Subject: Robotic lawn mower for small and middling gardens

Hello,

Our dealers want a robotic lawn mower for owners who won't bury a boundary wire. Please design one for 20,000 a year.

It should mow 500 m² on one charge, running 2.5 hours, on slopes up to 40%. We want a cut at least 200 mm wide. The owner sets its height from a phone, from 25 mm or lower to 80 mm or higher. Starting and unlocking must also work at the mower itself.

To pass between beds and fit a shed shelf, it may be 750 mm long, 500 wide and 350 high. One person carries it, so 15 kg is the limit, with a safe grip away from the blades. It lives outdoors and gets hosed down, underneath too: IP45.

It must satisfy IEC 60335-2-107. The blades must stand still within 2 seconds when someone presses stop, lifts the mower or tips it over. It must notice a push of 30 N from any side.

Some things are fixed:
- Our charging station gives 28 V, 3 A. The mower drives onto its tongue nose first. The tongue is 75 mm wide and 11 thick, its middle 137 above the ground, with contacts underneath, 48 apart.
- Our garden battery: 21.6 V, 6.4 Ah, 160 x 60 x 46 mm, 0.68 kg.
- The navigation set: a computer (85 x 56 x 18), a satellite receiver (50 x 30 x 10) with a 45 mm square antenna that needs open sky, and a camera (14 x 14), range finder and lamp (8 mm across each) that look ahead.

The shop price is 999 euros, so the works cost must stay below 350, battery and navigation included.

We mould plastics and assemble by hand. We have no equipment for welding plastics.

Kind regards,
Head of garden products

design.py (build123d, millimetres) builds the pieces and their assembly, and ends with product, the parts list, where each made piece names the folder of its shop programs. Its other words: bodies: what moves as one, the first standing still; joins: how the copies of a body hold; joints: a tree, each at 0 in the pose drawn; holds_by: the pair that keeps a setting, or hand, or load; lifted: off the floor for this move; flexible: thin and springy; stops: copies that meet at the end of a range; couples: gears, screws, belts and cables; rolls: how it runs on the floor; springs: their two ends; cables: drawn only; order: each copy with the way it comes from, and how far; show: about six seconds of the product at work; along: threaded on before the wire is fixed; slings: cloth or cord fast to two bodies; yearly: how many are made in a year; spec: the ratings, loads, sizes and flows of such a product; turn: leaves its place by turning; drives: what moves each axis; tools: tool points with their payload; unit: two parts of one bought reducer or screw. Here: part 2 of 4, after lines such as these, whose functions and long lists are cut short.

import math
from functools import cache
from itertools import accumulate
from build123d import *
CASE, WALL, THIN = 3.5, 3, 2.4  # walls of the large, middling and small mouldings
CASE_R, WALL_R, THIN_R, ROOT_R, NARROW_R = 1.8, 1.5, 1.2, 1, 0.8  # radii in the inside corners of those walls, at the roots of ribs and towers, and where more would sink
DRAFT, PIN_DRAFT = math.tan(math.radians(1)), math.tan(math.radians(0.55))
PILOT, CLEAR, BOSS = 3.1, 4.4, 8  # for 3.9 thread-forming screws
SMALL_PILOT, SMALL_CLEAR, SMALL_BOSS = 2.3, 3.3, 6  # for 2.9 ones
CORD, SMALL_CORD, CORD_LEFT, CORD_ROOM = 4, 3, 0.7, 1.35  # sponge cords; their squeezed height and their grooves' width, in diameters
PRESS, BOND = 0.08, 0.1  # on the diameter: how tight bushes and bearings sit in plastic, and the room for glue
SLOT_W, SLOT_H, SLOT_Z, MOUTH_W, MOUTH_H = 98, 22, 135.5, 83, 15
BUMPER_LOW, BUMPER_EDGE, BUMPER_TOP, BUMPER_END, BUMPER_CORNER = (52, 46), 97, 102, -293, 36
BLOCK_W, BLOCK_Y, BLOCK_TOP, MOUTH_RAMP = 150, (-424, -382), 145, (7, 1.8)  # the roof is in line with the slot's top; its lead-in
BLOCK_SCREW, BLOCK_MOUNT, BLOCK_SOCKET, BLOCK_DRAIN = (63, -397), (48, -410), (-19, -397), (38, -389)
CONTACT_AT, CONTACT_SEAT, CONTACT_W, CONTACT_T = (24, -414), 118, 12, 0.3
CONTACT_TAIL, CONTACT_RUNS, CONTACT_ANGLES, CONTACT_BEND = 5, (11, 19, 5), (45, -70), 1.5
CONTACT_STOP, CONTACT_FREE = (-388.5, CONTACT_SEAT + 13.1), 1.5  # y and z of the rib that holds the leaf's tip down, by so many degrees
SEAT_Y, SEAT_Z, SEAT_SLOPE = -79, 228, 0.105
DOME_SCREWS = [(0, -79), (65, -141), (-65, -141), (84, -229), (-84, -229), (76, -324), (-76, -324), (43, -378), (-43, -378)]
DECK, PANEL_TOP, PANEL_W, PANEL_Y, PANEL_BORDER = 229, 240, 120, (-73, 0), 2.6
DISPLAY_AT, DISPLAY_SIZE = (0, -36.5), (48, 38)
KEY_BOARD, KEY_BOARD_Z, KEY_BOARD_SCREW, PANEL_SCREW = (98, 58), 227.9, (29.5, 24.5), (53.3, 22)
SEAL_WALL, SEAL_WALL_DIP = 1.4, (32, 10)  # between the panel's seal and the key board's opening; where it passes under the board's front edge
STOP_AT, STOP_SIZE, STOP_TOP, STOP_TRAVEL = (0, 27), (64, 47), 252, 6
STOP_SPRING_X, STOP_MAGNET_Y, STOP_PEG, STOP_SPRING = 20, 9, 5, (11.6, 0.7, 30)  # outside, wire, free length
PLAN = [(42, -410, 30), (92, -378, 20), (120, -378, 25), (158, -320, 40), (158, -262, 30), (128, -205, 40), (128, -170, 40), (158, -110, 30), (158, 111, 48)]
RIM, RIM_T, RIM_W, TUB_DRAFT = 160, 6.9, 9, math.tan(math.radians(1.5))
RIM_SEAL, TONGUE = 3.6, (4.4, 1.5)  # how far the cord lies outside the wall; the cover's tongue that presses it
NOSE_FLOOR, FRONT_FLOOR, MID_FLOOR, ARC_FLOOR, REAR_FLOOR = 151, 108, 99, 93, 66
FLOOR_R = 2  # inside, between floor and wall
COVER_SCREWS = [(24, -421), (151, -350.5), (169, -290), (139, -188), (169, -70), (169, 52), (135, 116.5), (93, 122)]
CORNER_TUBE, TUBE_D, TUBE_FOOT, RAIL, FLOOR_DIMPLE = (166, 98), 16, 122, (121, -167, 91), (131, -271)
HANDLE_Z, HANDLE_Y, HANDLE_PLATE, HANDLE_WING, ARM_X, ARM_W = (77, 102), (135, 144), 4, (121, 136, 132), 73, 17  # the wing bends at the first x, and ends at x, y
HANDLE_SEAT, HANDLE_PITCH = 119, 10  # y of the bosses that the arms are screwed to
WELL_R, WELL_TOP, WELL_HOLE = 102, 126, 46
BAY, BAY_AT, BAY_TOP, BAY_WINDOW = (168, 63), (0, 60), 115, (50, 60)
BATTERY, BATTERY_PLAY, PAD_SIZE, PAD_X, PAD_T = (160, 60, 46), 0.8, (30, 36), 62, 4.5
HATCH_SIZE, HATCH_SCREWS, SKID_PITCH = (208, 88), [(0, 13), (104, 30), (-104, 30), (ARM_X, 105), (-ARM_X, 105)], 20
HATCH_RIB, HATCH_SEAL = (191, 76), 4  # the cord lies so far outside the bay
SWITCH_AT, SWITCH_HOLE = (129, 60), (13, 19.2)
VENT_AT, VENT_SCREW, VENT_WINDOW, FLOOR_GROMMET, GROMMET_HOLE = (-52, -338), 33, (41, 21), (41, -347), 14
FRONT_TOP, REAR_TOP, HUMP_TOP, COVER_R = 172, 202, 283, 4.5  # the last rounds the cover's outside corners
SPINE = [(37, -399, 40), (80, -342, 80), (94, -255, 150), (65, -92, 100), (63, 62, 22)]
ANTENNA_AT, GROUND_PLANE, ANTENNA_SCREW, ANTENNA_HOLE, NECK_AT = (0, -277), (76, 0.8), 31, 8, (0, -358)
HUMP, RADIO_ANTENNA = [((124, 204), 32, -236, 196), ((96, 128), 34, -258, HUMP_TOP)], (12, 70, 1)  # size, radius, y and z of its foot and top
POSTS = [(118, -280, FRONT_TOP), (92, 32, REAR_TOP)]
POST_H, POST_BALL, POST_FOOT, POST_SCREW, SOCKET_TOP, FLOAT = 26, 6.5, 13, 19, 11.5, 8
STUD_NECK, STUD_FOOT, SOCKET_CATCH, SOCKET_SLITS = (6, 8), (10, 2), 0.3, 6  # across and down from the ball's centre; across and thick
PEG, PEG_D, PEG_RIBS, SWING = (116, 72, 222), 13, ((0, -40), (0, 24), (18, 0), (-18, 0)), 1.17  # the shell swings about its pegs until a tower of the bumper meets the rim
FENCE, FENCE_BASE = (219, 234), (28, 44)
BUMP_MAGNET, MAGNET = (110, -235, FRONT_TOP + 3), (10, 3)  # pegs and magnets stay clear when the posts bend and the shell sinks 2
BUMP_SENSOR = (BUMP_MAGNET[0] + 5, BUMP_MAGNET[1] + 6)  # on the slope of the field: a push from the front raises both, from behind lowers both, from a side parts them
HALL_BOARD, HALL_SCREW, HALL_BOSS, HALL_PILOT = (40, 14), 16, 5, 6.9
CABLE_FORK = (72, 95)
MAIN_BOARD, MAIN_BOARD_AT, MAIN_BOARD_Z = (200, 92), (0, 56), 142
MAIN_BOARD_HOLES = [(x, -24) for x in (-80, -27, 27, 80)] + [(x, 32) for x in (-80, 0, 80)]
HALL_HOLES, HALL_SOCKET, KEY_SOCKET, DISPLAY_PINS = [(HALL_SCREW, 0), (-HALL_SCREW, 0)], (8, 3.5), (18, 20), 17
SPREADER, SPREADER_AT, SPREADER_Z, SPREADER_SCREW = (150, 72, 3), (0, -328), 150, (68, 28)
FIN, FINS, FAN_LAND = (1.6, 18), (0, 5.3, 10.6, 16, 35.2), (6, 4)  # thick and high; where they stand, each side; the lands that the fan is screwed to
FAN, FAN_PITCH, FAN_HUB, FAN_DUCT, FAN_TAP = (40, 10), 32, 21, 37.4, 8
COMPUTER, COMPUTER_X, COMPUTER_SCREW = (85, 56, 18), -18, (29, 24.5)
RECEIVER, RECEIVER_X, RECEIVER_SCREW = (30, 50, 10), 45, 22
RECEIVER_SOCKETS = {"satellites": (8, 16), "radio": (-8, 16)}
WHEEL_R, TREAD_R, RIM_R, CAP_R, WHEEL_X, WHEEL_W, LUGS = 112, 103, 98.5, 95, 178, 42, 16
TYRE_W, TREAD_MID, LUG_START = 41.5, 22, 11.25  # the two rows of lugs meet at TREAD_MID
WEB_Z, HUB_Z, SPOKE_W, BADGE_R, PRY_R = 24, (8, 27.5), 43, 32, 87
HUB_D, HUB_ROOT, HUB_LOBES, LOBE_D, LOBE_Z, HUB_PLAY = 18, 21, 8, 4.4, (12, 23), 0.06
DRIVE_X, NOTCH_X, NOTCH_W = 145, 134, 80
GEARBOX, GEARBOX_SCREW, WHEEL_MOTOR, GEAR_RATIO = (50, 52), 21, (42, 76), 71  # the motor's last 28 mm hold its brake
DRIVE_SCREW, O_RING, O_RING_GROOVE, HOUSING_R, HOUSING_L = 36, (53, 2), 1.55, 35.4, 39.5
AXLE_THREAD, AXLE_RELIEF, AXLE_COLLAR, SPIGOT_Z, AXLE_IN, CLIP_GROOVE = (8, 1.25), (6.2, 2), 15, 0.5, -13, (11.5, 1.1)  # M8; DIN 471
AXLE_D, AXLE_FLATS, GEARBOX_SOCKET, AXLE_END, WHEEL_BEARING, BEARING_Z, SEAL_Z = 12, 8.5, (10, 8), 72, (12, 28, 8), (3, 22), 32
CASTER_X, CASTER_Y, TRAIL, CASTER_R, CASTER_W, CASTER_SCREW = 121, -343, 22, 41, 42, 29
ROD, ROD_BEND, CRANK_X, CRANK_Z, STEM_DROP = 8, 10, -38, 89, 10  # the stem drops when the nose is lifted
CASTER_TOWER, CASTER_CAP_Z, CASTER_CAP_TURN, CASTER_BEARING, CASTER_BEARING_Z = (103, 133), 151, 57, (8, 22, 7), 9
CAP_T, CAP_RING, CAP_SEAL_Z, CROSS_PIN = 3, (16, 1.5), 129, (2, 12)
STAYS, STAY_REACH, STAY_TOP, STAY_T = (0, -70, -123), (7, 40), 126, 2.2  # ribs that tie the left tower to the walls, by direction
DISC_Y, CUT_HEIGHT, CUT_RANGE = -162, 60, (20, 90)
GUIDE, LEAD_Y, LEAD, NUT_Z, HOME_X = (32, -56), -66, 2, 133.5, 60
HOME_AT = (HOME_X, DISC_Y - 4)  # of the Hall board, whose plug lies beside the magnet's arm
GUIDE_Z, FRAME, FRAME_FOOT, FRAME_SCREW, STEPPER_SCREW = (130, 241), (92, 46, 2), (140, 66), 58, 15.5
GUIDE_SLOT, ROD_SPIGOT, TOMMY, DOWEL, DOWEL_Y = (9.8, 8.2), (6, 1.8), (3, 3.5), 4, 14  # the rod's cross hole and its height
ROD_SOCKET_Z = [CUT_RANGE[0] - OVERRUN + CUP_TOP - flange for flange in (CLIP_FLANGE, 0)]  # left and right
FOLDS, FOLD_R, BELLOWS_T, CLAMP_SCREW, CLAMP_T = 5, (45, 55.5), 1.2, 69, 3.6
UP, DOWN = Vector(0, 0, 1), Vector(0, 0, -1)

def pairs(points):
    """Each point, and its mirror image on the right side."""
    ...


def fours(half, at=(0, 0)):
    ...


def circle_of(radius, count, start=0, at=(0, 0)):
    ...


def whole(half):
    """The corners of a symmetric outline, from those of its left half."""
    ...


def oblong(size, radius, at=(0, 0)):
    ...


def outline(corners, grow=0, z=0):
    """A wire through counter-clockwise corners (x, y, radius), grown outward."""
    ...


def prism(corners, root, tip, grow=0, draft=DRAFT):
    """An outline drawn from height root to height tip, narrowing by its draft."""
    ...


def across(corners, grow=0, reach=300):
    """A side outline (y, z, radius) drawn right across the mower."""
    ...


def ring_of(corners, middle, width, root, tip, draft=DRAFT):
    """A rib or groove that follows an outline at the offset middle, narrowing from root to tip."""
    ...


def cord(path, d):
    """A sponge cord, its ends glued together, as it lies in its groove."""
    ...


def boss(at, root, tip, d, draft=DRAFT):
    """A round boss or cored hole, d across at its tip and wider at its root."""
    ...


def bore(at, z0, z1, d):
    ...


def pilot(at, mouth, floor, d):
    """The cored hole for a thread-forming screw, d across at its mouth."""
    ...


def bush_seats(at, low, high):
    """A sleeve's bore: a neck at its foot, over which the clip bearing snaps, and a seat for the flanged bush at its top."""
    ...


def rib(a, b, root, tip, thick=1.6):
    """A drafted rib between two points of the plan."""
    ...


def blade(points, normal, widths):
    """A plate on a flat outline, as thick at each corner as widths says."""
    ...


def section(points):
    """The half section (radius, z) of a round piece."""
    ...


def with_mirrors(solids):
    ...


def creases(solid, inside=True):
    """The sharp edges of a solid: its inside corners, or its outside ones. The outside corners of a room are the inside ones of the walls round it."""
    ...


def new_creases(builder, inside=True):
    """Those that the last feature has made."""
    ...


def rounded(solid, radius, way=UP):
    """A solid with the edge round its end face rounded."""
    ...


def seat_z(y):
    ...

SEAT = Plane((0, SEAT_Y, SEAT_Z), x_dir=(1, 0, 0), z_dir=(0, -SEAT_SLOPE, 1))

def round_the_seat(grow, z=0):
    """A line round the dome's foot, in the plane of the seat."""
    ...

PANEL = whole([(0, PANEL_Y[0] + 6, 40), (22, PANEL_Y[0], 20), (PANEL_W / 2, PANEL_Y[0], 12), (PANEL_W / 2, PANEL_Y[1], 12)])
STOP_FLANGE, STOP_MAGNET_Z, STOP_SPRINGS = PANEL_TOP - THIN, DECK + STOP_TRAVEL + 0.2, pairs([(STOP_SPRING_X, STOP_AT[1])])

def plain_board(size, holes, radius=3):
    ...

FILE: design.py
STOP_SPRING_L = STOP_TOP - THIN - DECK


def make_stop_spring():
    outside, wire, _ = STOP_SPRING
    with BuildPart() as spring:
        with BuildSketch():
            Circle(outside / 2)
            Circle(outside / 2 - wire, mode=Mode.SUBTRACT)
        extrude(amount=STOP_SPRING_L)
    return spring.part


def make_panel_seal():
    return cord(outline(PANEL, -THIN / 2, SMALL_CORD / 2), SMALL_CORD)


# ---------------------------------------------------------------- charging block, on the shell

BLOCK = oblong((BLOCK_W, BLOCK_Y[1] - BLOCK_Y[0]), 7, (0, sum(BLOCK_Y) / 2))
BLOCK_FLOOR, BLOCK_MOUTH, MOUTH_LEAN, PLUG_END = BUMPER_TOP + CASE, MOUTH_W + 14, 0.16, -15


def mouth_corners(width, top, y):
    """An outline across the block's mouth, whose sides lean in."""
    foot = BLOCK_FLOOR - 1
    return whole([(width / 2, y, foot), (width / 2 - MOUTH_LEAN * (top - foot), y, top)])


def make_charging_hood():
    (run, rise), roof = MOUTH_RAMP, BLOCK_TOP - THIN
    ramp = [(2, roof + rise, BLOCK_Y[0]), (0, roof - 0.3, BLOCK_Y[0] + run)]
    with BuildPart() as hood:
        add(prism(BLOCK, BLOCK_FLOOR, BLOCK_TOP))
        add(rounded(prism(BLOCK, BLOCK_FLOOR - 1, BLOCK_TOP - THIN, -THIN), THIN_R), mode=Mode.SUBTRACT)
        add(Solid.make_loft([Wire.make_polygon(mouth_corners(BLOCK_MOUTH + wide, top, y)) for wide, top, y in ramp], ruled=True), mode=Mode.SUBTRACT)
        add([boss(p, BLOCK_TOP - 1, BLOCK_FLOOR, SMALL_BOSS, DRAFT * 0.6) for p in pairs([BLOCK_SCREW, BLOCK_MOUNT])])
        add([rib((x, CONTACT_STOP[0]), (x, BLOCK_Y[1] - 1.5), BLOCK_TOP - 1, CONTACT_STOP[1]) for x, _ in pairs([CONTACT_AT])])
        add([pilot(p, BLOCK_FLOOR, BLOCK_FLOOR + 16, SMALL_PILOT) for p in pairs([BLOCK_SCREW, BLOCK_MOUNT])], mode=Mode.SUBTRACT)
    return hood.part


def make_charging_base():
    with BuildPart() as base:
        add(prism(BLOCK, BLOCK_FLOOR, BUMPER_TOP))
        add(blade(mouth_corners(BLOCK_MOUTH - 1, SLOT_Z - 11, BLOCK_Y[0] + 1.6), (0, 1, 0), (THIN, THIN - 0.6, THIN - 0.6, THIN)))  # closes the mouth under the station's tongue
        add([boss(p, BLOCK_FLOOR - 1, CONTACT_SEAT, 7) for p in pairs([CONTACT_AT])])
        add([rib((x + side * (CONTACT_W / 2 + 1.1), y - 4), (x + side * (CONTACT_W / 2 + 1.1), y + 4), BLOCK_FLOOR - 1, CONTACT_SEAT + 2) for x, y in pairs([CONTACT_AT]) for side in (1, -1)])
        add([pilot(p, CONTACT_SEAT, BLOCK_FLOOR, SMALL_PILOT) for p in pairs([CONTACT_AT])] + [bore(BLOCK_SOCKET, 100, 110, GROMMET_HOLE + 0.2)]
            + [bore(p, 100, 110, 4) for p in pairs([BLOCK_DRAIN])]
            + [bore(p, 100, 110, SMALL_CLEAR) for p in pairs([BLOCK_SCREW, BLOCK_MOUNT])], mode=Mode.SUBTRACT)
    return base.part


def strip_outline(start, runs, angles, radius, thick):
    """The edge view of a bent strip whose underside starts level at start: straight runs, and bends between them (+ is up)."""
    spot, way, under, over = Vector(start), Vector(1, 0), [], []
    for run, angle in zip(runs, [*angles, 0]):
        up = UP.cross(way)
        under.append(Edge.make_line(spot, spot + way * run))
        over.append(Edge.make_line(spot + up * thick, spot + way * run + up * thick))
        spot += way * run
        if angle:
            centre = spot + up * (radius + thick if angle > 0 else -radius)
            turned = lambda p, share: centre + (p - centre).rotate(Axis.Z, angle * share)
            for edges, p in ((under, spot), (over, spot + up * thick)):
                edges.append(Edge.make_three_point_arc(p, turned(p, 0.5), turned(p, 1)))
            spot, way = turned(spot, 1), way.rotate(Axis.Z, angle)
    return Face(Wire([*under, *over, Edge.make_line(under[0] @ 0, over[0] @ 0), Edge.make_line(under[-1] @ 1, over[-1] @ 1)]))


def make_charging_contact():
    """A leaf that presses up with 2 N on the station's tongue, which is 11 thick and slides in under the hood's roof."""
    with BuildPart() as contact:
        extrude(Plane.YZ * strip_outline((-CONTACT_TAIL, 0), CONTACT_RUNS, CONTACT_ANGLES, CONTACT_BEND, CONTACT_T), CONTACT_W / 2, both=True)
        add(bore((0, 0), -1, 1, SMALL_CLEAR), mode=Mode.SUBTRACT)
    return contact.part


def make_charging_socket():
    """Its origin lies on the base's underside."""
    with BuildPart() as socket:
        r = GROMMET_HOLE / 2
        revolve(section([(4, -3), (9, -3), (12, -1), (12, 0), (r, 0), (r, 8.5), (r - 0.5, 9), (0, 9), (0, 5), (4, 5)]), Axis.Z)
    return socket.part


def make_socket_nut():
    with BuildPart() as nut:
        with BuildSketch():
            RegularPolygon(8.5, 6, major_radius=False)
            Circle(GROMMET_HOLE / 2, mode=Mode.SUBTRACT)
        extrude(amount=3)
    return nut.part


def make_charging_plug():
    """Moulded onto the lead; its origin is the socket's."""
    with BuildPart() as plug:
        revolve(section([(0, 4), (3.5, 4), (4, 3.5), (4, -3), (5, -3), (5, -10), (3.2, PLUG_END), (0, PLUG_END)]), Axis.Z)
    return plug.part


def make_grommet():
    hole = GROMMET_HOLE / 2
    with BuildPart() as grommet:
        revolve(section([(2.5, -3), (9, -3), (12, -1), (12, 0), (hole, 0), (hole, CASE), (hole + 1.5, CASE), (hole - 1, CASE + 3), (2.5, CASE + 3)]), Axis.Z)
    return grommet.part


# ---------------------------------------------------------------- posts that carry the shell

def make_post_stud():
    """A ball on a foot that the rubber is bonded to; its origin lies on top of that foot."""
    (neck, centre), (foot, thick) = STUD_NECK, STUD_FOOT
    ball = [(POST_BALL * math.sin(t), 0, centre + POST_BALL * math.cos(t)) for t in map(math.radians, (135, 70, 0))]
    waist = ball[0][2] - ball[0][0] + neck / 2
    stem = [ball[2], (0, 0, -thick), (foot / 2, 0, -thick), (foot / 2, 0, 0), (neck / 2, 0, 0), (neck / 2, 0, waist), ball[0]]
    with BuildPart() as stud:
        revolve(Face(Wire([Edge.make_three_point_arc(*ball), *Wire.make_polygon(stem, close=False).edges()])), Axis.Z)
    return stud.part


POST_TOP = POST_H - STUD_NECK[1]


def make_post():
    """Its origin is the stud's."""
    (foot, thick), low = STUD_FOOT, -POST_TOP
    with BuildPart() as post:
        revolve(section([(0, low), (POST_FOOT, low), (POST_FOOT, low + 3.4), (7.4, low + 3.4), (6.2, 0), (foot / 2, 0), (foot / 2, -thick), (0, -thick)]), Axis.Z)
    return post.part


def make_post_cap():
    with BuildPart() as cap:
        revolve(section([(9.5, 3), (POST_FOOT + 0.2, 3), (POST_FOOT + 0.3, 0), (POST_FOOT + 2.6, 0), (POST_FOOT + 2.4, 5.4), (9.6, 5.4)]), Axis.Z)
        add([prism(oblong((9, 9.5), 4, (0, y)), 0, 3) for y in (POST_SCREW - 0.5, 0.5 - POST_SCREW)])
        add([bore((0, y), -1, 4, SMALL_CLEAR) for y in (POST_SCREW, -POST_SCREW)], mode=Mode.SUBTRACT)
    return cap.part


def socket_body():
    r, throat = POST_BALL, POST_BALL - SOCKET_CATCH
    with BuildPart() as socket:
        revolve(section([(r + 0.3, -4.8), (r + 1.4, -4.8), (r + 1.9, -2), (r + 1.8, 2), (r + 0.3, 6), (5.2, 9), (4.6, SOCKET_TOP), (SMALL_CLEAR / 2, SOCKET_TOP),
                         (SMALL_CLEAR / 2, SOCKET_TOP - THIN), (3, SOCKET_TOP - THIN), (3.1, 6.1), (r, 2.7), (r + 0.05, -0.9), (throat, -2.05), (throat, -3)]), Axis.Z)
    return socket.part


def socket_slits():
    return [rib(*(circle_of(r, 1, 360 * (k + 0.5) / SOCKET_SLITS)[0] for r in (5, 10)), -6, 0, 1.2) for k in range(SOCKET_SLITS)]


def make_post_socket():
    """Its lip, slit up to the ball's centre, snaps over the steel ball and holds it with about 150 N; its origin is that centre."""
    with BuildPart() as socket:
        add(socket_body())
        add(socket_slits(), mode=Mode.SUBTRACT)
    return socket.part


def make_magnet():
    with BuildPart() as magnet:
        Cylinder(MAGNET[0] / 2, MAGNET[1], align=(Align.CENTER, Align.CENTER, Align.MIN))
        chamfer(magnet.edges().filter_by(GeomType.CIRCLE), 0.2)
    return magnet.part


def make_hall_board():
    return plain_board(HALL_BOARD, HALL_HOLES, 2)


# ---------------------------------------------------------------- chassis

HULL, DISC_AT = whole(PLAN), (0, DISC_Y)
CASTERS = pairs([(CASTER_X, CASTER_Y)])
CAP_SCREWS = [(side * x, y) for x, y in circle_of(HALL_SCREW, 2, CASTER_CAP_TURN, (CASTER_X, CASTER_Y)) for side in (1, -1)]
CLAMP_SCREWS = circle_of(CLAMP_SCREW, 6, 30, DISC_AT)
GUIDES, LEAD_AT = pairs([(GUIDE[0], DISC_Y + GUIDE[1])]), (0, DISC_Y + LEAD_Y)
FRAME_SCREWS, DOWELS = pairs([(FRAME_SCREW, LEAD_AT[1])]), pairs([(FRAME_SCREW, LEAD_AT[1] + DOWEL_Y)])
ROD_SOCKETS = list(zip(GUIDES, ROD_SOCKET_Z))
HOME_SCREWS, HOME_Z = [(HOME_X, HOME_AT[1] + y) for y in (HALL_SCREW, -HALL_SCREW)], 134
VENT_SCREWS = [(VENT_AT[0] + x, VENT_AT[1]) for x in (VENT_SCREW, -VENT_SCREW)]
BOARD_POSTS = [(x, MAIN_BOARD_AT[1] + y) for x, y in MAIN_BOARD_HOLES]
DRIVE = Plane((DRIVE_X, 0, WHEEL_R), x_dir=(0, 1, 0), z_dir=(1, 0, 0))
NOTCH = Plane((NOTCH_X, 0, WHEEL_R), x_dir=(0, 1, 0), z_dir=(1, 0, -DRAFT))  # the wall that the drive stands on
DRIVE_SCREWS = circle_of(DRIVE_SCREW, 4, 45)
TAIL = Plane((0, HANDLE_SEAT, sum(HANDLE_Z) / 2), x_dir=(-1, 0, 0), z_dir=(0, 1, 0))  # looks out of the rear wall
HANDLE_SCREWS, TAIL_WALL = fours((ARM_X, HANDLE_PITCH / 2)), PLAN[-1][1] - TUB_DRAFT * (RIM - HANDLE_Z[1]) - HANDLE_SEAT
BAY_SHAPE, RIM_FLOOR = oblong(BAY, 6, BAY_AT), RIM - TONGUE[1] - CORD_LEFT * CORD


def tub_solid(wall):
    """The tub as a solid, or with wall the room in it."""
    floor = [(-430, NOSE_FLOOR, 0), (-373, NOSE_FLOOR, 3), (-371, FRONT_FLOOR, 6), (-262, FRONT_FLOOR, 6), (-250, MID_FLOOR, 6), (-87, MID_FLOOR, 6), (-62, REAR_FLOOR, 8),
             (140, REAR_FLOOR, 0), (140, 200, 0), (-430, 200, 0)]
    slope = lambda r0, z0, r1, z1: Pos(DISC_AT) * Solid.revolve(section([(0, z0), (r0, z0), (r1, z1), (0, z1)]), 360, Axis.Z)
    arc = slope(138 - 0.6 * wall, ARC_FLOOR + wall, 150 - 0.6 * wall, FRONT_FLOOR + 5 + wall) & prism(whole([(112, -330, 6), (112, -254, 6), (88, -216, 6)]), 120, 85, 1.5 - wall, 3 * DRAFT)
    notch = oblong((NOTCH_W, 120), 10, (0, -20))
    notch = Pos(-wall, 0) * NOTCH.location * prism([(x * (1 - 0.0006 * y), y, r) for x, y, r in notch], 40, 0, wall + 0.8, 2 * DRAFT)
    x, y, low = RAIL
    rail = Solid.make_loft([outline(oblong((17, 150), 5.5, (x - 4.5, y)), -wall, MID_FLOOR + 1 + wall), outline(oblong((8, 130), 3.9, (x - 1, y)), -0.7 * wall, low + wall)], ruled=True)
    ramp, corner = slope(151 + 0.5 * wall, REAR_FLOOR - 4 + wall, 121 + 0.5 * wall, MID_FLOOR + wall), CASE_R + wall
    well, bay = boss(DISC_AT, 80, WELL_TOP + wall, 2 * (WELL_R + wall) - 1), prism(BAY_SHAPE, REAR_FLOOR - 1, BAY_TOP + wall, wall)
    recesses = [rounded(well, corner), rounded(bay, corner), *with_mirrors([rounded(notch, corner, (-1, 0, 0))])]
    with BuildPart() as tub:
        add(prism(HULL, RIM + wall / 3, REAR_FLOOR - 5, -wall, TUB_DRAFT))
        add(across(floor, -wall), mode=Mode.INTERSECT)
        if wall:
            fillet(creases(tub.part, inside=False).filter_by_position(Axis.Z, 0, RIM), FLOOR_R)
            add(ramp, mode=Mode.SUBTRACT)
            fillet(new_creases(tub, inside=False), CASE_R)
            add([arc, *with_mirrors([rounded(rail, THIN_R, DOWN)])])
            add([*recesses, prism(BAY_SHAPE, REAR_FLOOR, REAR_FLOOR + CORD_LEFT * CORD + WALL, HATCH_SEAL + 5.4)], mode=Mode.SUBTRACT)  # with the pad over the hatch's seal
            fillet(creases(tub.part, inside=False).filter_by_position(Axis.Z, 0, RIM), CASE_R)
        else:
            add(rounded(ramp, corner), mode=Mode.SUBTRACT)
            add([arc.fillet(WALL, arc.edges().filter_by(GeomType.HYPERBOLA)), *with_mirrors([rail])])
            fillet(new_creases(tub), THIN_R)
            add(recesses, mode=Mode.SUBTRACT)
    return tub.part


@cache
def tub_body():
    """The tub before the seats for the wheel drives and the handle are added."""
    under_rim, ears, (x, y) = RIM - RIM_T, pairs(COVER_SCREWS), CORNER_TUBE
    corner_tube = [boss(CORNER_TUBE, RIM, TUBE_FOOT, TUBE_D - 1), prism([(x - 12, y - 36, 0), (x + 0.5, y - 36, 0), (x + 6, y - 3, 0), (x - 16, y + 7, 0)], RIM, RIM - CASE),
                   rib((x - 5, y - 3), (x - 20, y - 12), RIM - 1, TUBE_FOOT + 4), rib((x, y - 6), (x - 2, y - 34), RIM - 1, RIM - 16)]
    with BuildPart() as room:
        add(tub_solid(CASE))
        add([boss(p, REAR_FLOOR, REAR_FLOOR + 14, BOSS) for p in HATCH_SCREWS] + [boss(p, FRONT_FLOOR, FRONT_FLOOR + 10, SMALL_BOSS) for p in VENT_SCREWS]
            + [boss(p, WELL_TOP, WELL_TOP + 11, SMALL_BOSS) for p in CLAMP_SCREWS] + [boss(p, WELL_TOP, top, ROD + 6) for p, top in ROD_SOCKETS]
            + [boss(p, WELL_TOP, FRAME_FOOT[0], BOSS) for p in FRAME_SCREWS]
            + [solid for p in DOWELS for solid in (boss(p, WELL_TOP, FRAME_FOOT[0], SMALL_BOSS), bore(p, WELL_TOP, FRAME_FOOT[0] + 2.5, DOWEL), boss(p, FRAME_FOOT[0] + 2.5, FRAME_FOOT[0] + 4, DOWEL - 1.5, 0.5))]
            + [boss(p, FRONT_FLOOR, FRONT_FLOOR + 5.5, 10) for p in pairs([FLOOR_DIMPLE])]
            + [boss(p, WELL_TOP, HOME_Z, SMALL_BOSS) for p in HOME_SCREWS]
            + [boss(p, BAY_TOP, MAIN_BOARD_Z, SMALL_BOSS) for p in BOARD_POSTS] + [boss(p, 95, SPREADER_Z, SMALL_BOSS) for p in fours(SPREADER_SCREW, SPREADER_AT)], mode=Mode.SUBTRACT)
        add([boss(p, FRONT_FLOOR, top, d) for p in CASTERS for top, d in ((CASTER_TOWER[1], CAP_RING[0]), (CAP_SEAL_Z, CAP_RING[0] + 2))]
            + [boss(p, FRONT_FLOOR, CASTER_CAP_Z, SMALL_BOSS, 0.6 * DRAFT) for p in CAP_SCREWS], mode=Mode.SUBTRACT)
        fillet(new_creases(room, inside=False).filter_by_position(Axis.Z, 0, STAY_TOP), WALL_R)
        add(with_mirrors([rib(*(circle_of(r, 1, turn, CASTERS[0])[0] for r in STAY_REACH), FRONT_FLOOR, STAY_TOP, STAY_T) for turn in STAYS]), mode=Mode.SUBTRACT)
        fillet(new_creases(room, inside=False), NARROW_R)
        add([rib(*(circle_of(r, 1, turn, DISC_AT)[0] for r in (WELL_R + 1, 175)), REAR_FLOOR, 120) for turn in (35, 145, 225, 315)]
            + [rib((x, 40), (x, 120), REAR_FLOOR, 100) for x in (112, -112)] + [rib((x, -60), (x, 30), REAR_FLOOR, 86) for x in (-105, -70, -35, 35, 70, 105)]
            + [rib((x, 90), (x, 120), REAR_FLOOR, 112, 2) for x in (-ARM_X, 0, ARM_X)]
            + [rib((side * x, DISC_Y + 10), (side * x, DISC_Y + 20), WELL_TOP, RIM - 1, 2) for x in CABLE_FORK for side in (1, -1)]  # forks keep the cables off the carriage
            + [rib((x, y), (x + side * 22, y - 8), FRONT_FLOOR, STAY_TOP) for (x, y), side in zip(CASTERS, (-1, 1))], mode=Mode.SUBTRACT)
    with BuildPart() as tub:
        add(tub_solid(0))
        add(prism(HULL, RIM, under_rim, RIM_W))
        fillet(new_creases(tub), THIN_R)
        add([*(boss(p, RIM, RIM - CASE - 1, 11) for p in ears), *with_mirrors(corner_tube)])
        add([boss(p, RIM - 1, RIM - 13, BOSS) for p in ears] + [boss(p, FRONT_FLOOR + 1, CASTER_TOWER[0], 16) for p in CASTERS])
        add([skid(x, REAR_FLOOR + 1, 86) for x in (-143, -115, 115, 143)])
        add(prism(oblong((20, 38), 4, SWITCH_AT), REAR_FLOOR + 1, REAR_FLOOR - 3) - prism(oblong((16.4, 30), 2, SWITCH_AT), REAR_FLOOR - 4, REAR_FLOOR))
        add(with_mirrors([battery_rib(BAY_AT[1] + y) for y in (14, -14)]))
        add(room.part, mode=Mode.SUBTRACT)
        add([ring_of(HULL, RIM_SEAL, CORD_ROOM * CORD + 0.1, RIM + 1, RIM_FLOOR), ring_of(BAY_SHAPE, HATCH_SEAL, CORD_ROOM * CORD + 0.1, REAR_FLOOR - 1, REAR_FLOOR + CORD_LEFT * CORD)]
            + [boss(p, TUBE_FOOT - 1, RIM - CASE, TUBE_D - 5.4) for p in pairs([CORNER_TUBE])] + [boss(p, FRONT_FLOOR - 1, FRONT_FLOOR + 2.5, 4.5) for p in pairs([FLOOR_DIMPLE])], mode=Mode.SUBTRACT)
        add([pilot(p, RIM, RIM - 11, PILOT) for p in ears] + [boss(p, top + 1, top - 1, ROD + 0.3, 0.5) for p, top in ROD_SOCKETS]
            + [pilot(p, REAR_FLOOR, REAR_FLOOR + 11.5, PILOT) for p in HATCH_SCREWS] + [pilot(p, FRONT_FLOOR, FRONT_FLOOR + 8, SMALL_PILOT) for p in VENT_SCREWS]
            + [pilot(p, WELL_TOP, WELL_TOP + 8.5, SMALL_PILOT) for p in CLAMP_SCREWS] + [boss(p, top + 1, GUIDE_Z[0] - 0.5, ROD + 0.2, PIN_DRAFT) for p, top in ROD_SOCKETS]
            + [pilot(p, FRAME_FOOT[0], FRAME_FOOT[0] - 11.8, PILOT) for p in FRAME_SCREWS] + [pilot(p, HOME_Z, HOME_Z - HALL_PILOT, SMALL_PILOT) for p in HOME_SCREWS]
            + [pilot(p, MAIN_BOARD_Z, MAIN_BOARD_Z - 18, SMALL_PILOT) for p in BOARD_POSTS] + [pilot(p, SPREADER_Z, SPREADER_Z - 13, SMALL_PILOT) for p in fours(SPREADER_SCREW, SPREADER_AT)]
            + [pilot(p, CASTER_CAP_Z, CASTER_CAP_Z - 18, SMALL_PILOT) for p in CAP_SCREWS] + [hole for p in CASTERS for hole in bush_seats(p, *CASTER_TOWER)], mode=Mode.SUBTRACT)
        add([bore(DISC_AT, WELL_TOP - 1, WELL_TOP + 4, 2 * WELL_HOLE), bore(FLOOR_GROMMET, 100, 115, GROMMET_HOLE), prism(oblong(SWITCH_HOLE, 0, SWITCH_AT), 60, 72, 0, 0),
             prism(oblong((22, 14), 3, BAY_WINDOW), BAY_TOP - 1, BAY_TOP + 4, 0, 0), *(bore((VENT_AT[0] + x, VENT_AT[1]), 100, 115, 10) for x in (10, -10))], mode=Mode.SUBTRACT)
    return tub.part

def battery_rib(y):
    """Locates the pack's end, and leads it in from below; the bay's long walls leave it as much play."""
    face, wall, low = BATTERY[0] / 2 + BATTERY_PLAY, BAY[0] / 2 + 1, REAR_FLOOR + 8
    corners = [(wall, y, low), (wall, y, BAY_TOP + 1), (face, y, BAY_TOP + 1), (face + 0.4, y, low + 14)]
    return blade(corners, (0, 1, 0), [2 + 0.02 * (z - low) for _, _, z in corners])


def skid(x, root, end):
    """A rib under the rear floor, with a ramp at its front."""
    low = REAR_FLOOR - 9
    return blade([(x, 56, root), (x, 72, low), (x, end, low), (x, end + 2, root)], (1, 0, 0), [3.2, 2.6, 2.6, 3.2])


def drive_seats():
    """The pads for both wheel drives, and the holes in them."""
    wall = NOTCH_X - DRIVE_X - 1.5
    with BuildPart() as neck:
        add([DRIVE * boss((0, 0), wall, 0, O_RING[0] + 6.2), NOTCH * bore((0, 0), 0, -2.5, O_RING[0] + 10.2)])
        fillet(creases(neck.part), WALL_R)
    holes = [boss((0, 0), 1, wall - 6, GEARBOX[0] + 1, PIN_DRAFT), *(pilot(p, 0, -10, PILOT) for p in DRIVE_SCREWS)]
    return [with_mirrors(solids) for solids in ([neck.solid(), *(DRIVE * boss(p, wall, 0, BOSS) for p in DRIVE_SCREWS)], [DRIVE * hole for hole in holes])]


def handle_seats():
    """The bosses on the rear wall for the handle's arms, and the holes in them."""
    pads = [boss(p, TAIL_WALL - 2, 0, BOSS) for p in HANDLE_SCREWS] + [rib((x, y), (x, -y), TAIL_WALL - 2, -1, THIN) for x, y in HANDLE_SCREWS[::2]]
    return [[TAIL * solid for solid in solids] for solids in (pads, [pilot(p, 0, -10.2, PILOT) for p in HANDLE_SCREWS])]


def make_tub():
    with BuildPart() as tub:
        add(tub_body())
        for pads, holes in (drive_seats(), handle_seats()):
            add(pads)
            add(holes, mode=Mode.SUBTRACT)
    return tub.part


def make_rim_seal():
    return cord(outline(HULL, RIM_SEAL, CORD / 2), CORD)


POST_SCREWS = [(x, y + dy, z) for x, y, z in pairs(POSTS) for dy in (POST_SCREW, -POST_SCREW)]
STOP_MAGNETS = [(0, STOP_AT[1] + y) for y in (STOP_MAGNET_Y, -STOP_MAGNET_Y)]
HALLS_UNDER_COVER = [(*p[:2], top - CASE - HALL_BOSS, turn) for p, top, turn in zip(pairs([BUMP_SENSOR]) + STOP_MAGNETS, (FRONT_TOP, FRONT_TOP, DECK, DECK), (90, -90, 0, 180))]
HALL_BOSSES = [(*p, z) for x, y, z, turn in HALLS_UNDER_COVER for p in circle_of(HALL_SCREW, 2, turn, (x, y))]
ANTENNA_SCREWS = [(x, ANTENNA_AT[1]) for x in (ANTENNA_SCREW, -ANTENNA_SCREW)]


def cover_solid(wall):
    """The cover as a solid, or with wall the room in it: a tray, the spine that carries dome and panel, and the hump over the lift."""
    low, (edge, foot, narrow) = RIM - wall / 3, (CASE_R, COVER_R, CASE_R) if wall else (COVER_R, CASE_R, ROOT_R)  # the dome's collars and the fences stand near the narrow edges
    tray = [(-440, 150, 0), (140, 150, 0), (140, REAR_TOP, 0), (-125, REAR_TOP, 30), (-183, FRONT_TOP, 30), (-440, FRONT_TOP, 0)]
    ridge = [(-440, 150, 0), (140, 150, 0), (140, DECK, 0), (SEAT_Y + (DECK - SEAT_Z) / SEAT_SLOPE, DECK, 60), (-440, seat_z(-440), 0)]
    hump = [outline(oblong(size, radius, (0, y)), -wall, z - wall * k) for k, (size, radius, y, z) in enumerate(HUMP)]
    with BuildPart() as cover:
        add(prism(HULL, low, 205, -1.04 * wall, 0.25))
        add(across(tray, -wall), mode=Mode.INTERSECT)
        fillet(creases(cover.part, inside=False).filter_by_position(Axis.Z, RIM + 1, DECK), edge)
        add(prism(whole(SPINE), 166, 232, 2.2 - wall, 2 * DRAFT) & across(ridge, -wall))
        fillet(new_creases(cover, inside=False), narrow)
        add([*(rounded(prism(oblong(FENCE_BASE, 13.5, p), 190, FENCE[0] - wall, -wall, 2 * DRAFT), narrow) for p in pairs([PEG])), rounded(Solid.make_loft(hump, ruled=True), edge)])
        fillet(creases(cover.part), foot)
    return cover.part


def fence(at):
    """A peg of the trim slides in it, and ends the shell's travel there."""
    track, (foot, top) = oblong((PEG_D + 0.8, PEG_D + 2 * FLOAT), PEG_D / 2 - 0.1, at), FENCE
    return prism(track, foot - 1, top, CASE + 0.3) - prism(track, foot - 2, top + 1, -0.03, -PIN_DRAFT)


def make_cover():
    top = RIM + CASE
    ears, wide, deep = pairs(COVER_SCREWS), CORD_ROOM * SMALL_CORD, CORD_LEFT * SMALL_CORD
    with BuildPart() as room:
        add(cover_solid(CASE))
        add([boss(p, seat_z(p[1]), seat_z(p[1]) - 9, SMALL_BOSS) for p in DOME_SCREWS] + [boss(p, p[2], p[2] - 9.5, SMALL_BOSS) for p in POST_SCREWS]
            + [boss(p, p[2] + 7, p[2], SMALL_BOSS) for p in HALL_BOSSES]
            + [boss(p, HUMP_TOP, HUMP_TOP - 9.8, SMALL_BOSS) for p in ANTENNA_SCREWS], mode=Mode.SUBTRACT)
        add([rib((side * 69, y), (side * 165, y), REAR_TOP, REAR_TOP - 12, 1.8) for side in (1, -1) for y in (-105, -65, -25)]
            + [rib((side * PEG[0], -120), (side * PEG[0], PEG[1] - FENCE_BASE[1] / 2 + 2), REAR_TOP, REAR_TOP - 11, 1.8) for side in (1, -1)], mode=Mode.SUBTRACT)
    with BuildPart() as cover:
        add(cover_solid(0))
        add(prism(HULL, RIM, top, RIM_W))
        fillet(new_creases(cover), CASE_R)
        add([*(boss((x, STOP_AT[1]), DECK - 1, DECK + 14, STOP_PEG - 0.9, DRAFT / 2) for x in (STOP_SPRING_X, -STOP_SPRING_X)), *(fence(p) for p in pairs([PEG]))])
        fillet(new_creases(cover), ROOT_R)
        add([prism(oblong((10, 2), 0, p), FENCE[0], FENCE[1] + 1, 0, -DRAFT) for p in pairs([(PEG[0] + PEG_D / 2 + 2, PEG[1])])], mode=Mode.SUBTRACT)  # rain leaves the fences here
        add([*(boss(p, RIM, top, 10.9) for p in ears), ring_of(HULL, RIM_SEAL, TONGUE[0], RIM + 1, RIM - TONGUE[1], 0.1)])
        add(room.part, mode=Mode.SUBTRACT)
        add([ring_of(PANEL, -THIN / 2, wide + 0.1, DECK + 1, DECK - deep),
             Solid.extrude(SEAT * Face(round_the_seat(wide / 2, -deep), [round_the_seat(-wide / 2 - 0.2, -deep)]), UP * WALL)], mode=Mode.SUBTRACT)
        add([prism(oblong((6, 10), 2, (x, STOP_AT[1] + STOP_SIZE[1] / 2 + 4)), DECK + 1, DECK - 1) for x, _ in STOP_SPRINGS], mode=Mode.SUBTRACT)  # drains under the stop button's frame
        add([bore(p, RIM - 1, top + 1, CLEAR) for p in ears] + [pilot(p, seat_z(p[1]) + 0.5, seat_z(p[1]) - 7, SMALL_PILOT) for p in DOME_SCREWS]
            + [pilot(p, p[2], p[2] - 7.5, SMALL_PILOT) for p in POST_SCREWS] + [pilot(p, HUMP_TOP, HUMP_TOP - 7.8, SMALL_PILOT) for p in ANTENNA_SCREWS]
            + [pilot(p, p[2], p[2] + HALL_PILOT, SMALL_PILOT) for p in HALL_BOSSES]
            + [bore(p, DECK - 4, DECK + 1, SMALL_CLEAR) for p in fours(PANEL_SCREW, DISPLAY_AT)], mode=Mode.SUBTRACT)
        add([prism(oblong(KEY_BOARD, 3, DISPLAY_AT), DECK - 5, DECK + 1, 0.8, 0) & prism(PANEL, DECK - 6, DECK + 2, -(THIN + wide) / 2 - SEAL_WALL, 0),
             prism(oblong(SEAL_WALL_DIP, 0, (0, DISPLAY_AT[1] - KEY_BOARD[1] / 2)), DECK + 1, KEY_BOARD_Z - 0.3) & prism(PANEL, DECK - 6, DECK + 2, -THIN / 2, 0)], mode=Mode.SUBTRACT)
        add([bore(NECK_AT, 190, 205, 14), bore(ANTENNA_AT, HUMP_TOP - 4, HUMP_TOP + 1, ANTENNA_HOLE)], mode=Mode.SUBTRACT)
    return cover.part


HATCH_Z, PAD, PADS = REAR_FLOOR - CASE, oblong(PAD_SIZE, 4), pairs([(PAD_X, BAY_AT[1])])


def make_hatch():
    """The rib round its underside and the lip in the bay keep it flat on the seal; the pads press near its screws."""
    with BuildPart() as hatch:
        add([prism(oblong(HATCH_SIZE, 14, BAY_AT), REAR_FLOOR, HATCH_Z), *(boss(p, REAR_FLOOR, HATCH_Z - 2.5, 13) for p in HATCH_SCREWS)])
        add([ring_of(oblong(HATCH_RIB, 11, BAY_AT), -1.6, 3.2, HATCH_Z + 1, HATCH_Z - 5), ring_of(BAY_SHAPE, -1.5, THIN, REAR_FLOOR - 1, REAR_FLOOR + WALL, 0.1)])
        add([Pos(p) * ring_of(PAD, 1.1, 1.8, REAR_FLOOR - 1, REAR_FLOOR + 2) for p in PADS])
        add([skid(k * SKID_PITCH, HATCH_Z + 1, 95) for k in range(-5, 6)])
        add([hole for p in HATCH_SCREWS for hole in (bore(p, 60, 70, CLEAR), boss(p, HATCH_Z - 6, HATCH_Z, 8.2))], mode=Mode.SUBTRACT)
    return hatch.part


def make_hatch_seal():
    return cord(outline(oblong(BAY, 6), HATCH_SEAL, -CORD / 2), CORD)


def make_battery():
    with BuildPart() as pack:
        Box(*BATTERY, align=(Align.CENTER, Align.CENTER, Align.MIN))
        fillet(pack.edges().filter_by(Axis.X), 9)
        add(prism(oblong((16, 9), 1, (BAY_WINDOW[0], 0)), BATTERY[2] - 8, BATTERY[2], 0, 0), mode=Mode.SUBTRACT)  # keyed socket
    return pack.part


def make_battery_pad():
    with BuildPart() as pad:
        extrude(Face(outline(PAD)), PAD_T, dir=UP)
    return pad.part


def make_main_switch():
    w, l = SWITCH_HOLE
    with BuildPart() as switch:
        add([prism(oblong(SWITCH_HOLE, 0), 0, 12, 0, 0), prism(oblong((w + 2.6, l + 7), 2), 0, -2, 0, 0), prism(oblong((w - 2, l), 2), -2, -4, 0, 0.4)])
        add([blade([(0, side * (l / 2 - 1), CASE), (0, side * (l / 2 + 0.5), CASE), (0, side * (l / 2 - 0.1), 10), (0, side * (l / 2 - 1), 10)], (1, 0, 0), [6] * 4) for side in (1, -1)])
        with Locations((0, 4, 15), (0, -4, 15)):
            Box(4.8, 0.8, 6)
    return switch.part


def make_handle():
    """Its origin lies on the tub's bosses, and z points to the rear. The screws sit in wells in its arms"""
    high, (near, far), (bend, end, tip) = HANDLE_Z[1] - HANDLE_Z[0], (y - HANDLE_SEAT for y in HANDLE_Y), HANDLE_WING
    arms, lean, root, back = [oblong((ARM_W, high), 3, p) for p in pairs([(ARM_X, 0)])], 0.6 * DRAFT, TAIL_WALL + 0.3, far - HANDLE_PLATE
    plan = [(ARM_X, near, 0), (ARM_X, back, 0), (bend - 1.4, back, 4), (end - 2.4, tip - HANDLE_SEAT - 3, 0), (end, tip - HANDLE_SEAT, 0), (bend, far, 8)]
    with BuildPart() as handle:
        extrude(Face(Plane.XZ * outline(whole(plan))), high, both=True)
        add(prism(oblong((2 * end + 2, high), 0), far, 0, 0, lean), mode=Mode.INTERSECT)
        add([prism(arm, far, root, 0, lean) for arm in arms])
        add([prism(oblong((2 * ARM_X - ARM_W - 2, 8.3), 2, (0, y)), far + 1, near + CASE) for y in (5.5, -5.5)]
            + [room for arm in arms for room in (prism(arm, far + 1, CASE, -THIN, lean), prism(arm, root - 1, 0, -THIN - 0.3, lean))], mode=Mode.SUBTRACT)
        add([bore(p, -1, CASE + 1, CLEAR) for p in HANDLE_SCREWS], mode=Mode.SUBTRACT)
    return handle.part


def make_vent_cover():
    """Its origin lies on the floor's underside."""
    w, h = VENT_WINDOW
    with BuildPart() as vent:
        add(prism(whole([(22, -14, 6), (VENT_SCREW + 8, -8, 6), (VENT_SCREW + 8, 8, 6), (28, 16, 8)]), 0, -WALL))
        add([Pos(x, 0) * tube(6.6, 10, -WALL - 1.5, -WALL) for x in (VENT_SCREW, -VENT_SCREW)])
        add([prism(oblong((w / 2 - 1, h), 3, (side * (w / 4 + 0.5), 0)), -4, 1, 0, 0) for side in (1, -1)] + [prism(oblong((w + 6, h + 4), 2), -0.4, 1, 0.2, 0)]
            + [bore((x, 0), -4, 1, SMALL_CLEAR) for x in (VENT_SCREW, -VENT_SCREW)], mode=Mode.SUBTRACT)
    return vent.part


def make_vent_membrane():
    with BuildPart() as membrane:
        add(prism(oblong((VENT_WINDOW[0] + 6, VENT_WINDOW[1] + 4), 2), -0.4, 0, 0, 0))
    return membrane.part


# ---------------------------------------------------------------- electronics

COMPUTER_SCREWS = fours(COMPUTER_SCREW, (COMPUTER_X, 0))
RECEIVER_SCREWS = [(RECEIVER_X, y) for y in (RECEIVER_SCREW, -RECEIVER_SCREW)]
SPREADER_HOLES = [*fours(SPREADER_SCREW), *COMPUTER_SCREWS, *RECEIVER_SCREWS]


def make_motor_board():
    return plain_board(MAIN_BOARD, MAIN_BOARD_HOLES)


FAN_AT = Plane((SPREADER[0] / 2, 0, -0.5 - FAN_PITCH / 2), x_dir=(0, 1, 0), z_dir=(1, 0, 0))  # on the spreader's end
FAN_SCREWS = pairs([(FAN_PITCH / 2, FAN_PITCH / 2)])


def spreader_profile():
    with BuildSketch() as profile:
        Rectangle(*SPREADER[1:], align=(Align.CENTER, Align.MIN))
        with Locations(*whole([(y, 0) for y in FINS])):
            Rectangle(*FIN, align=(Align.CENTER, Align.MAX))
        with Locations(*pairs([(FAN_PITCH / 2, 0)])):
            Rectangle(*FAN_LAND, align=(Align.CENTER, Align.MAX))
    return profile.face()


def make_heat_spreader():
    """A finned extrusion. With the fan it gives 1 K a watt, and the stirred air takes the heat to the walls of tub and cover."""
    with BuildPart() as sink:
        extrude(Plane.YZ * spreader_profile(), SPREADER[0] / 2, both=True)
        add([bore(p, -1, SPREADER[2], 3.4) for p in SPREADER_HOLES] + [FAN_AT * bore(p, 0, -FAN_TAP, 3) for p in FAN_SCREWS], mode=Mode.SUBTRACT)
    return sink.part


def make_fan_frame():
    side, deep = FAN
    with BuildPart() as frame:
        add(prism(oblong((side, side), 3.4), 0, deep, 0, 0))
        add([bore((0, 0), 0, deep, FAN_DUCT), *(bore(p, 0, deep, 3.5) for p in fours((FAN_PITCH / 2, FAN_PITCH / 2)))], mode=Mode.SUBTRACT)
        add([bore((0, 0), 0, 2, FAN_HUB), bore((0, 0), 2, 7, 3), *(prism(oblong((10, 3.8), 0, (FAN_HUB / 2 + 4, 0)), 0, 2, 0, 0).rotate(Axis.Z, turn) for turn in (30, 150, 270))])
    return frame.part


def make_fan_rotor():
    vane = Pos(FAN_HUB / 2 + 3.3, 0, 6) * Rot(38, 0, 0) * Solid.make_box(7.6, 9, 0.8, Plane((-3.8, -4.5, -0.4)))
    with BuildPart() as rotor:
        add([bore((0, 0), 2.1, FAN[1] - 0.5, FAN_HUB + 1.4), *(vane.rotate(Axis.Z, 360 * k / 7) for k in range(7))])
        add(bore((0, 0), 2, 7.1, 3.06), mode=Mode.SUBTRACT)
    return rotor.part


def make_computer():
    """A module on a cooling base, with its screening can and sockets."""
    l, w, h = COMPUTER
    with BuildPart() as module:
        add([prism(oblong((l, w), 3), 0, 7, 0, 0), prism(oblong((40, 40), 1, (-8, 0)), 7, 12, 0, 0)])
        add([prism(oblong((10, 14), 0, (l / 2 - 6, y)), 7, h, 0, 0) for y in (-17, 0, 17)] + [prism(oblong((22, 5), 0, (-8, 3 - w / 2)), 7, 11, 0, 0)])
        add([bore(p, 0, 6, 3) for p in fours(COMPUTER_SCREW)], mode=Mode.SUBTRACT)
    return module.part


def make_receiver():
    with BuildPart() as module:
        add([prism(oblong(RECEIVER[:2], 2), 0, 7, 0, 0), prism(oblong((18, 23), 1), 7, RECEIVER[2], 0, 0), *(bore(p, 7, RECEIVER[2], 4) for p in RECEIVER_SOCKETS.values())])
        add([bore((0, y), 0, 6, 3) for y in (RECEIVER_SCREW, -RECEIVER_SCREW)], mode=Mode.SUBTRACT)
    return module.part


def make_ground_plane():
    with BuildPart() as plane:
        with BuildSketch():
            Circle(GROUND_PLANE[0] / 2)
            Circle(ANTENNA_HOLE / 2, mode=Mode.SUBTRACT)
            with Locations((ANTENNA_SCREW, 0), (-ANTENNA_SCREW, 0)):
                Circle(SMALL_CLEAR / 2, mode=Mode.SUBTRACT)
        extrude(amount=GROUND_PLANE[1])
    return plane.part


def make_antenna():
    with BuildPart() as antenna:
        add([prism(oblong((45, 45), 4), 0, 6, 0, 0), prism(oblong((36, 36), 4), 6, 12, 0, 0)])
    return antenna.part


def make_radio_antenna():
    with BuildPart() as antenna:
        add(prism(oblong(RADIO_ANTENNA[:2], 1), 0, RADIO_ANTENNA[2], 0, 0))
    return antenna.part


# ---------------------------------------------------------------- wheel drives

def tube(d_in, d_out, z0, z1, edge=0):
    outer = [(d_out / 2 - edge, z0), (d_out / 2, z0 + edge), (d_out / 2, z1 - edge), (d_out / 2 - edge, z1)] if edge else [(d_out / 2, z0), (d_out / 2, z1)]
    with BuildPart() as ring:
        revolve(section([(d_in / 2, z0), *outer, (d_in / 2, z1)]), Axis.Z)
    return ring.part


def flat_off(at, z0, z1):
    """What a flat at x = at takes off a shaft."""
    return prism(oblong((10, 30), 0, (at + math.copysign(5, at), 0)), z0, z1, 0, 0)


GEARBOX_SCREWS = circle_of(GEARBOX_SCREW, 4)
MOTOR_FACE = -GEARBOX[1]


def make_drive_housing():
    race, ring = (WHEEL_BEARING[1] - PRESS) / 2, (O_RING[0] + O_RING[1]) / 2
    shoulder = BEARING_Z[0] + WHEEL_BEARING[2]
    with BuildPart() as housing:
        revolve(section([(race + 0.6, 0), (ring - 1.3, 0), (ring - 1.3, O_RING_GROOVE), (ring + 1.3, O_RING_GROOVE), (ring + 1.3, 0), (HOUSING_R, 0), (HOUSING_R - 0.1, 4), (29.8, 4), (29.6, 16), (27.2, 16), (27, 4),
                         (race + 3.4, 4), (race + 2.8, HOUSING_L), (race + 0.6, HOUSING_L), (race, HOUSING_L - 1), (race, BEARING_Z[1]), (race - 1.4, BEARING_Z[1]),
                         (race - 1.6, shoulder), (race, shoulder), (race, BEARING_Z[0] + 0.6), (race + 0.1, 1)]), Axis.Z)
        add([boss(p, 0, 4, 10) for p in DRIVE_SCREWS])
        add([rib(*(circle_of(r, 1, turn)[0] for r in (28.5, 34.8)), 3, 15.5, 2) for turn in range(0, 360, 15) if turn % 90 not in (30, 45, 60)]
            + [rib(*(circle_of(r, 1, turn)[0] for r in (race + 2, 28)), 3, 15, 2) for turn in range(45, 360, 90)])
        add([bore(p, -1, 5, CLEAR) for p in DRIVE_SCREWS] + [bore(p, -1, 5, 3.4) for p in GEARBOX_SCREWS], mode=Mode.SUBTRACT)
    return housing.part


def make_gearbox():
    with BuildPart() as box:
        r = GEARBOX[0] / 2
        revolve(section([(9.1, 2), (13.92, 2), (13.92, 0), (r - 0.5, 0), (r, -0.5), (r, MOTOR_FACE), (5, MOTOR_FACE), (5, MOTOR_FACE + 4), (r - 7, MOTOR_FACE + 4), (r - 7, -8), (9.1, -8)]), Axis.Z)
        add([bore(p, 0, -8, 3) for p in GEARBOX_SCREWS], mode=Mode.SUBTRACT)
    return box.part


def make_gearbox_carrier():
    r = GEARBOX[0] / 2 - 8
    with BuildPart() as carrier:
        revolve(section([(0, MOTOR_FACE + 15), (4.5, MOTOR_FACE + 15), (4.5, MOTOR_FACE + 5), (r, MOTOR_FACE + 5), (r, -8.3), (9, -8.3), (9, -0.2), (0, -0.2)]), Axis.Z)
        add(bore((0, 0), 0, -14, GEARBOX_SOCKET[0]) - [flat_off(side * GEARBOX_SOCKET[1] / 2, 1, -15) for side in (1, -1)], mode=Mode.SUBTRACT)
    return carrier.part


def make_gearbox_sun():
    return tube(5, 8, MOTOR_FACE + 5, MOTOR_FACE + 14, 0.4)


def motor_case(d, length, shaft):
    """Stator and end shields, from the face at z = 0 down."""
    with BuildPart() as case:
        r, s = d / 2, shaft / 2 + 0.03
        revolve(section([(s, 0), (r, 0), (r, 1.5 - length), (r - 1.5, -length), (0, -length), (0, 2 - length), (s, 2 - length), (s, 9 - length), (r / 2 + 0.5, 9 - length), (r / 2 + 0.5, -8), (s, -8)]), Axis.Z)
    return case.part


def motor_rotor(d, length, shaft, reach):
    with BuildPart() as rotor:
        s = shaft / 2
        revolve(section([(0, reach), (s - 0.4, reach), (s, reach - 0.4), (s, -8.1), (d / 4, -8.1), (d / 4, 9.1 - length), (s, 9.1 - length), (s, 3 - length), (0, 3 - length)]), Axis.Z)
    return rotor.part


def make_wheel_motor():
    return motor_case(*WHEEL_MOTOR, 5)


def make_wheel_rotor():
    return motor_rotor(*WHEEL_MOTOR, 5, 14)


HUB_SEAT, HUB_END = (WHEEL_X - DRIVE_X + z for z in HUB_Z)
COLLAR_Z, CLIP_Z = BEARING_Z[1] + WHEEL_BEARING[2], BEARING_Z[0] - CLIP_GROOVE[1] - 0.1  # the bearings lie between collar and circlip
AXLE_STEP = HUB_END - 0.5  # so that the nut clamps the hub on the collar
THREAD_Z, AXLE_DRIVE = AXLE_STEP + AXLE_RELIEF[1], [size - BOND for size in GEARBOX_SOCKET]


def make_axle():
    r, drive, thread, collar, groove, relief = (d / 2 for d in (AXLE_D, AXLE_DRIVE[0], AXLE_THREAD[0], AXLE_COLLAR, CLIP_GROOVE[0], AXLE_RELIEF[0]))
    with BuildPart() as axle:
        revolve(section([(0, AXLE_IN), (drive - 0.5, AXLE_IN), (drive, AXLE_IN + 0.5), (drive, SPIGOT_Z), (r - 0.3, SPIGOT_Z), (r, SPIGOT_Z + 0.3), (r, CLIP_Z), (groove, CLIP_Z),
                         (groove, CLIP_Z + CLIP_GROOVE[1]), (r, CLIP_Z + CLIP_GROOVE[1]), (r, COLLAR_Z), (collar, COLLAR_Z), (collar, HUB_SEAT - 0.5), (collar - 0.5, HUB_SEAT), (r, HUB_SEAT),
                         (r, AXLE_STEP - 0.5), (r - 0.5, AXLE_STEP), (relief, AXLE_STEP), (relief, THREAD_Z), (thread, THREAD_Z),
                         (thread, AXLE_END - 0.8), (thread - 0.8, AXLE_END), (0, AXLE_END)]), Axis.Z)
        add([flat_off(side * AXLE_FLATS / 2, HUB_SEAT, HUB_END) for side in (1, -1)] + [flat_off(side * AXLE_DRIVE[1] / 2, AXLE_IN, 0) for side in (1, -1)], mode=Mode.SUBTRACT)
    return axle.part


def make_wheel_bearing_outer():
    return tube(17.3, WHEEL_BEARING[1], 0, WHEEL_BEARING[2], 0.3)


def make_wheel_bearing_inner():
    return tube(WHEEL_BEARING[0], 17.1, 0, WHEEL_BEARING[2])


def make_circlip():
    with BuildPart() as clip:
        add(tube(CLIP_GROOVE[0], 15.4, 0, 1))
        add(prism(oblong((2, 6), 0, (0, 7)), -1, 2, 0, 0), mode=Mode.SUBTRACT)
    return clip.part


def lip_seal(shaft, outside):
    with BuildPart() as seal:
        s, r = shaft / 2, outside / 2
        revolve(section([(s + 1, 7), (r - 0.4, 7), (r, 6.6), (r, 0.6), (r - 0.6, 0), (r - 1.6, 0), (r - 1.6, 5.4), (s + 2.2, 5.4), (s + 2.2, 1), (s + 0.8, 1), (s, 2), (s, 2.4), (s + 1, 4.5)]), Axis.Z)
    return seal.part


def make_axle_seal():
    return lip_seal(AXLE_COLLAR, WHEEL_BEARING[1])


def o_ring(size):
    with BuildPart() as ring:
        Torus(sum(size) / 2, size[1] / 2)
    return ring.part


def make_o_ring():
    return o_ring(O_RING)


def make_cap_ring():
    return o_ring(CAP_RING)


def hub_lobes(z0, z1):
    return bore((0, 0), z0, z1, HUB_ROOT).fuse(*(bore(p, z0, z1, LOBE_D) for p in circle_of(HUB_ROOT / 2 - 0.6, HUB_LOBES)))


def hub_hole(play, z):
    """The axle's section at its flats, grown by play."""
    with BuildSketch(Plane.XY.offset(z)) as hole:
        Circle((AXLE_D + play) / 2)
        Rectangle(AXLE_FLATS + play, 2 * AXLE_D, mode=Mode.INTERSECT)
    return hole.sketch.face()


def hub_blank():
    return bore((0, 0), *HUB_Z, HUB_D) + hub_lobes(*LOBE_Z)


def make_wheel_hub():
    """The nut clamps it on the axle's collar, and its lobes drive the wheel that is moulded round it. Its z is the wheel's."""
    with BuildPart() as hub:
        add(hub_blank())
        extrude(hub_hole(HUB_PLAY, 0), HUB_Z[1], mode=Mode.SUBTRACT)
        loft([hub_hole(1.2, HUB_Z[0]), hub_hole(0.4, HUB_Z[0] + 0.5)], mode=Mode.SUBTRACT)  # the lead-in
    return hub.part


@cache
def wheel_body():
    """The wheel with its hub's room still filled. Its z counts from the inner edge of the rim."""
    web, face, nave, low = WEB_Z + WALL, TYRE_W, HUB_ROOT / 2 + 3.6, HUB_Z[0] + 0.5  # the hub stands proud at both ends
    spoke = [(13, WEB_Z + 1), (13, low + 2), (24, low + 2), (96.5, 3), (96.5, WEB_Z + 1)]
    with BuildPart() as wheel:
        revolve(section([(0, low), (nave, low), (nave + 0.3, WEB_Z), (CAP_R + 0.1, WEB_Z), (CAP_R + 0.5, 0), (RIM_R - 0.4, 0), (RIM_R, TREAD_MID), (RIM_R - 0.4, face), (CAP_R + 0.4, face),
                         (CAP_R + 0.2, web + 8), (CAP_R + 0.15, web + 6.1), (CAP_R + 0.8, web + 5.5), (CAP_R + 0.7, web), (0, web)]), Axis.Z)
        add([blade([(r * x, r * y, z) for r, z in spoke], (-y, x, 0), [1.7 + 0.025 * z for _, z in spoke]) for x, y in circle_of(1, 8, 22.5)])
        fillet(creases(wheel.part).filter_by_position(Axis.Z, 0, web + 1), THIN_R)
        add([bore(p, WEB_Z, web, 8) for p in circle_of(PRY_R, 2, 45)], mode=Mode.SUBTRACT)  # water drains here, and a rod pushes the cover off
    return wheel.part


def make_wheel():
    with BuildPart() as wheel:
        add(wheel_body())
        add(hub_blank(), mode=Mode.SUBTRACT)
    return wheel.part


def make_tyre():
    """Two staggered rows of lugs, joined by a zigzag rib."""
    pitch, face = 360 / LUGS, TYRE_W
    lug = lambda z, less: Wire.make_polygon([(TREAD_R - 2, less - 3.6, z), (WHEEL_R - less, less - 2.2, z), (WHEEL_R - less, 2.2 - less, z), (TREAD_R - 2, 3.6 - less, z)])
    outer = Solid.make_loft([lug(TREAD_MID - 4, 0.1), lug(TREAD_MID, 0), lug(face - 0.3, 0.3)], ruled=True)
    inner = Solid.make_loft([lug(2.5, 0.3), lug(TREAD_MID, 0), lug(TREAD_MID + 4, 0.1)], ruled=True).rotate(Axis.Z, pitch / 2)
    cut = lambda turn, z: Wire.make_polygon([Vector(r, 0, z + dz).rotate(Axis.Z, turn) for r, dz in ((TREAD_R - 2, -3.4), (TREAD_R + 3.5, -2.8), (TREAD_R + 3.5, 2.8), (TREAD_R - 2, 3.4))])
    zigzag = [Solid.make_loft([cut(side * 0.5, TREAD_MID - 2.4), cut(side * (pitch / 2 - 0.5), TREAD_MID + 2.4)], ruled=True) for side in (1, -1)]
    with BuildPart() as tyre:
        revolve(section([(RIM_R - 0.4, 0), (TREAD_R - 0.5, 0), (TREAD_R, TREAD_MID), (TREAD_R - 0.5, face), (RIM_R - 0.4, face), (RIM_R, TREAD_MID)]), Axis.Z)
        add([solid.rotate(Axis.Z, LUG_START + pitch * k) for solid in (outer, inner, *zigzag) for k in range(LUGS)])
    return tyre.part


def cover_slots(wall=0):
    """The dimples in the wheel cover's spokes."""
    face = WHEEL_W - 1 - wall
    slot = Solid.make_loft([outline(oblong((37, 9), 4.4, (63, 0)), wall, face + 1 + wall), outline(oblong((33, 5), 2.4, (63, 0)), wall * 0.8, face - 3)], ruled=True)
    return [slot.rotate(Axis.Z, turn) for turn in range(0, 360, 90)]
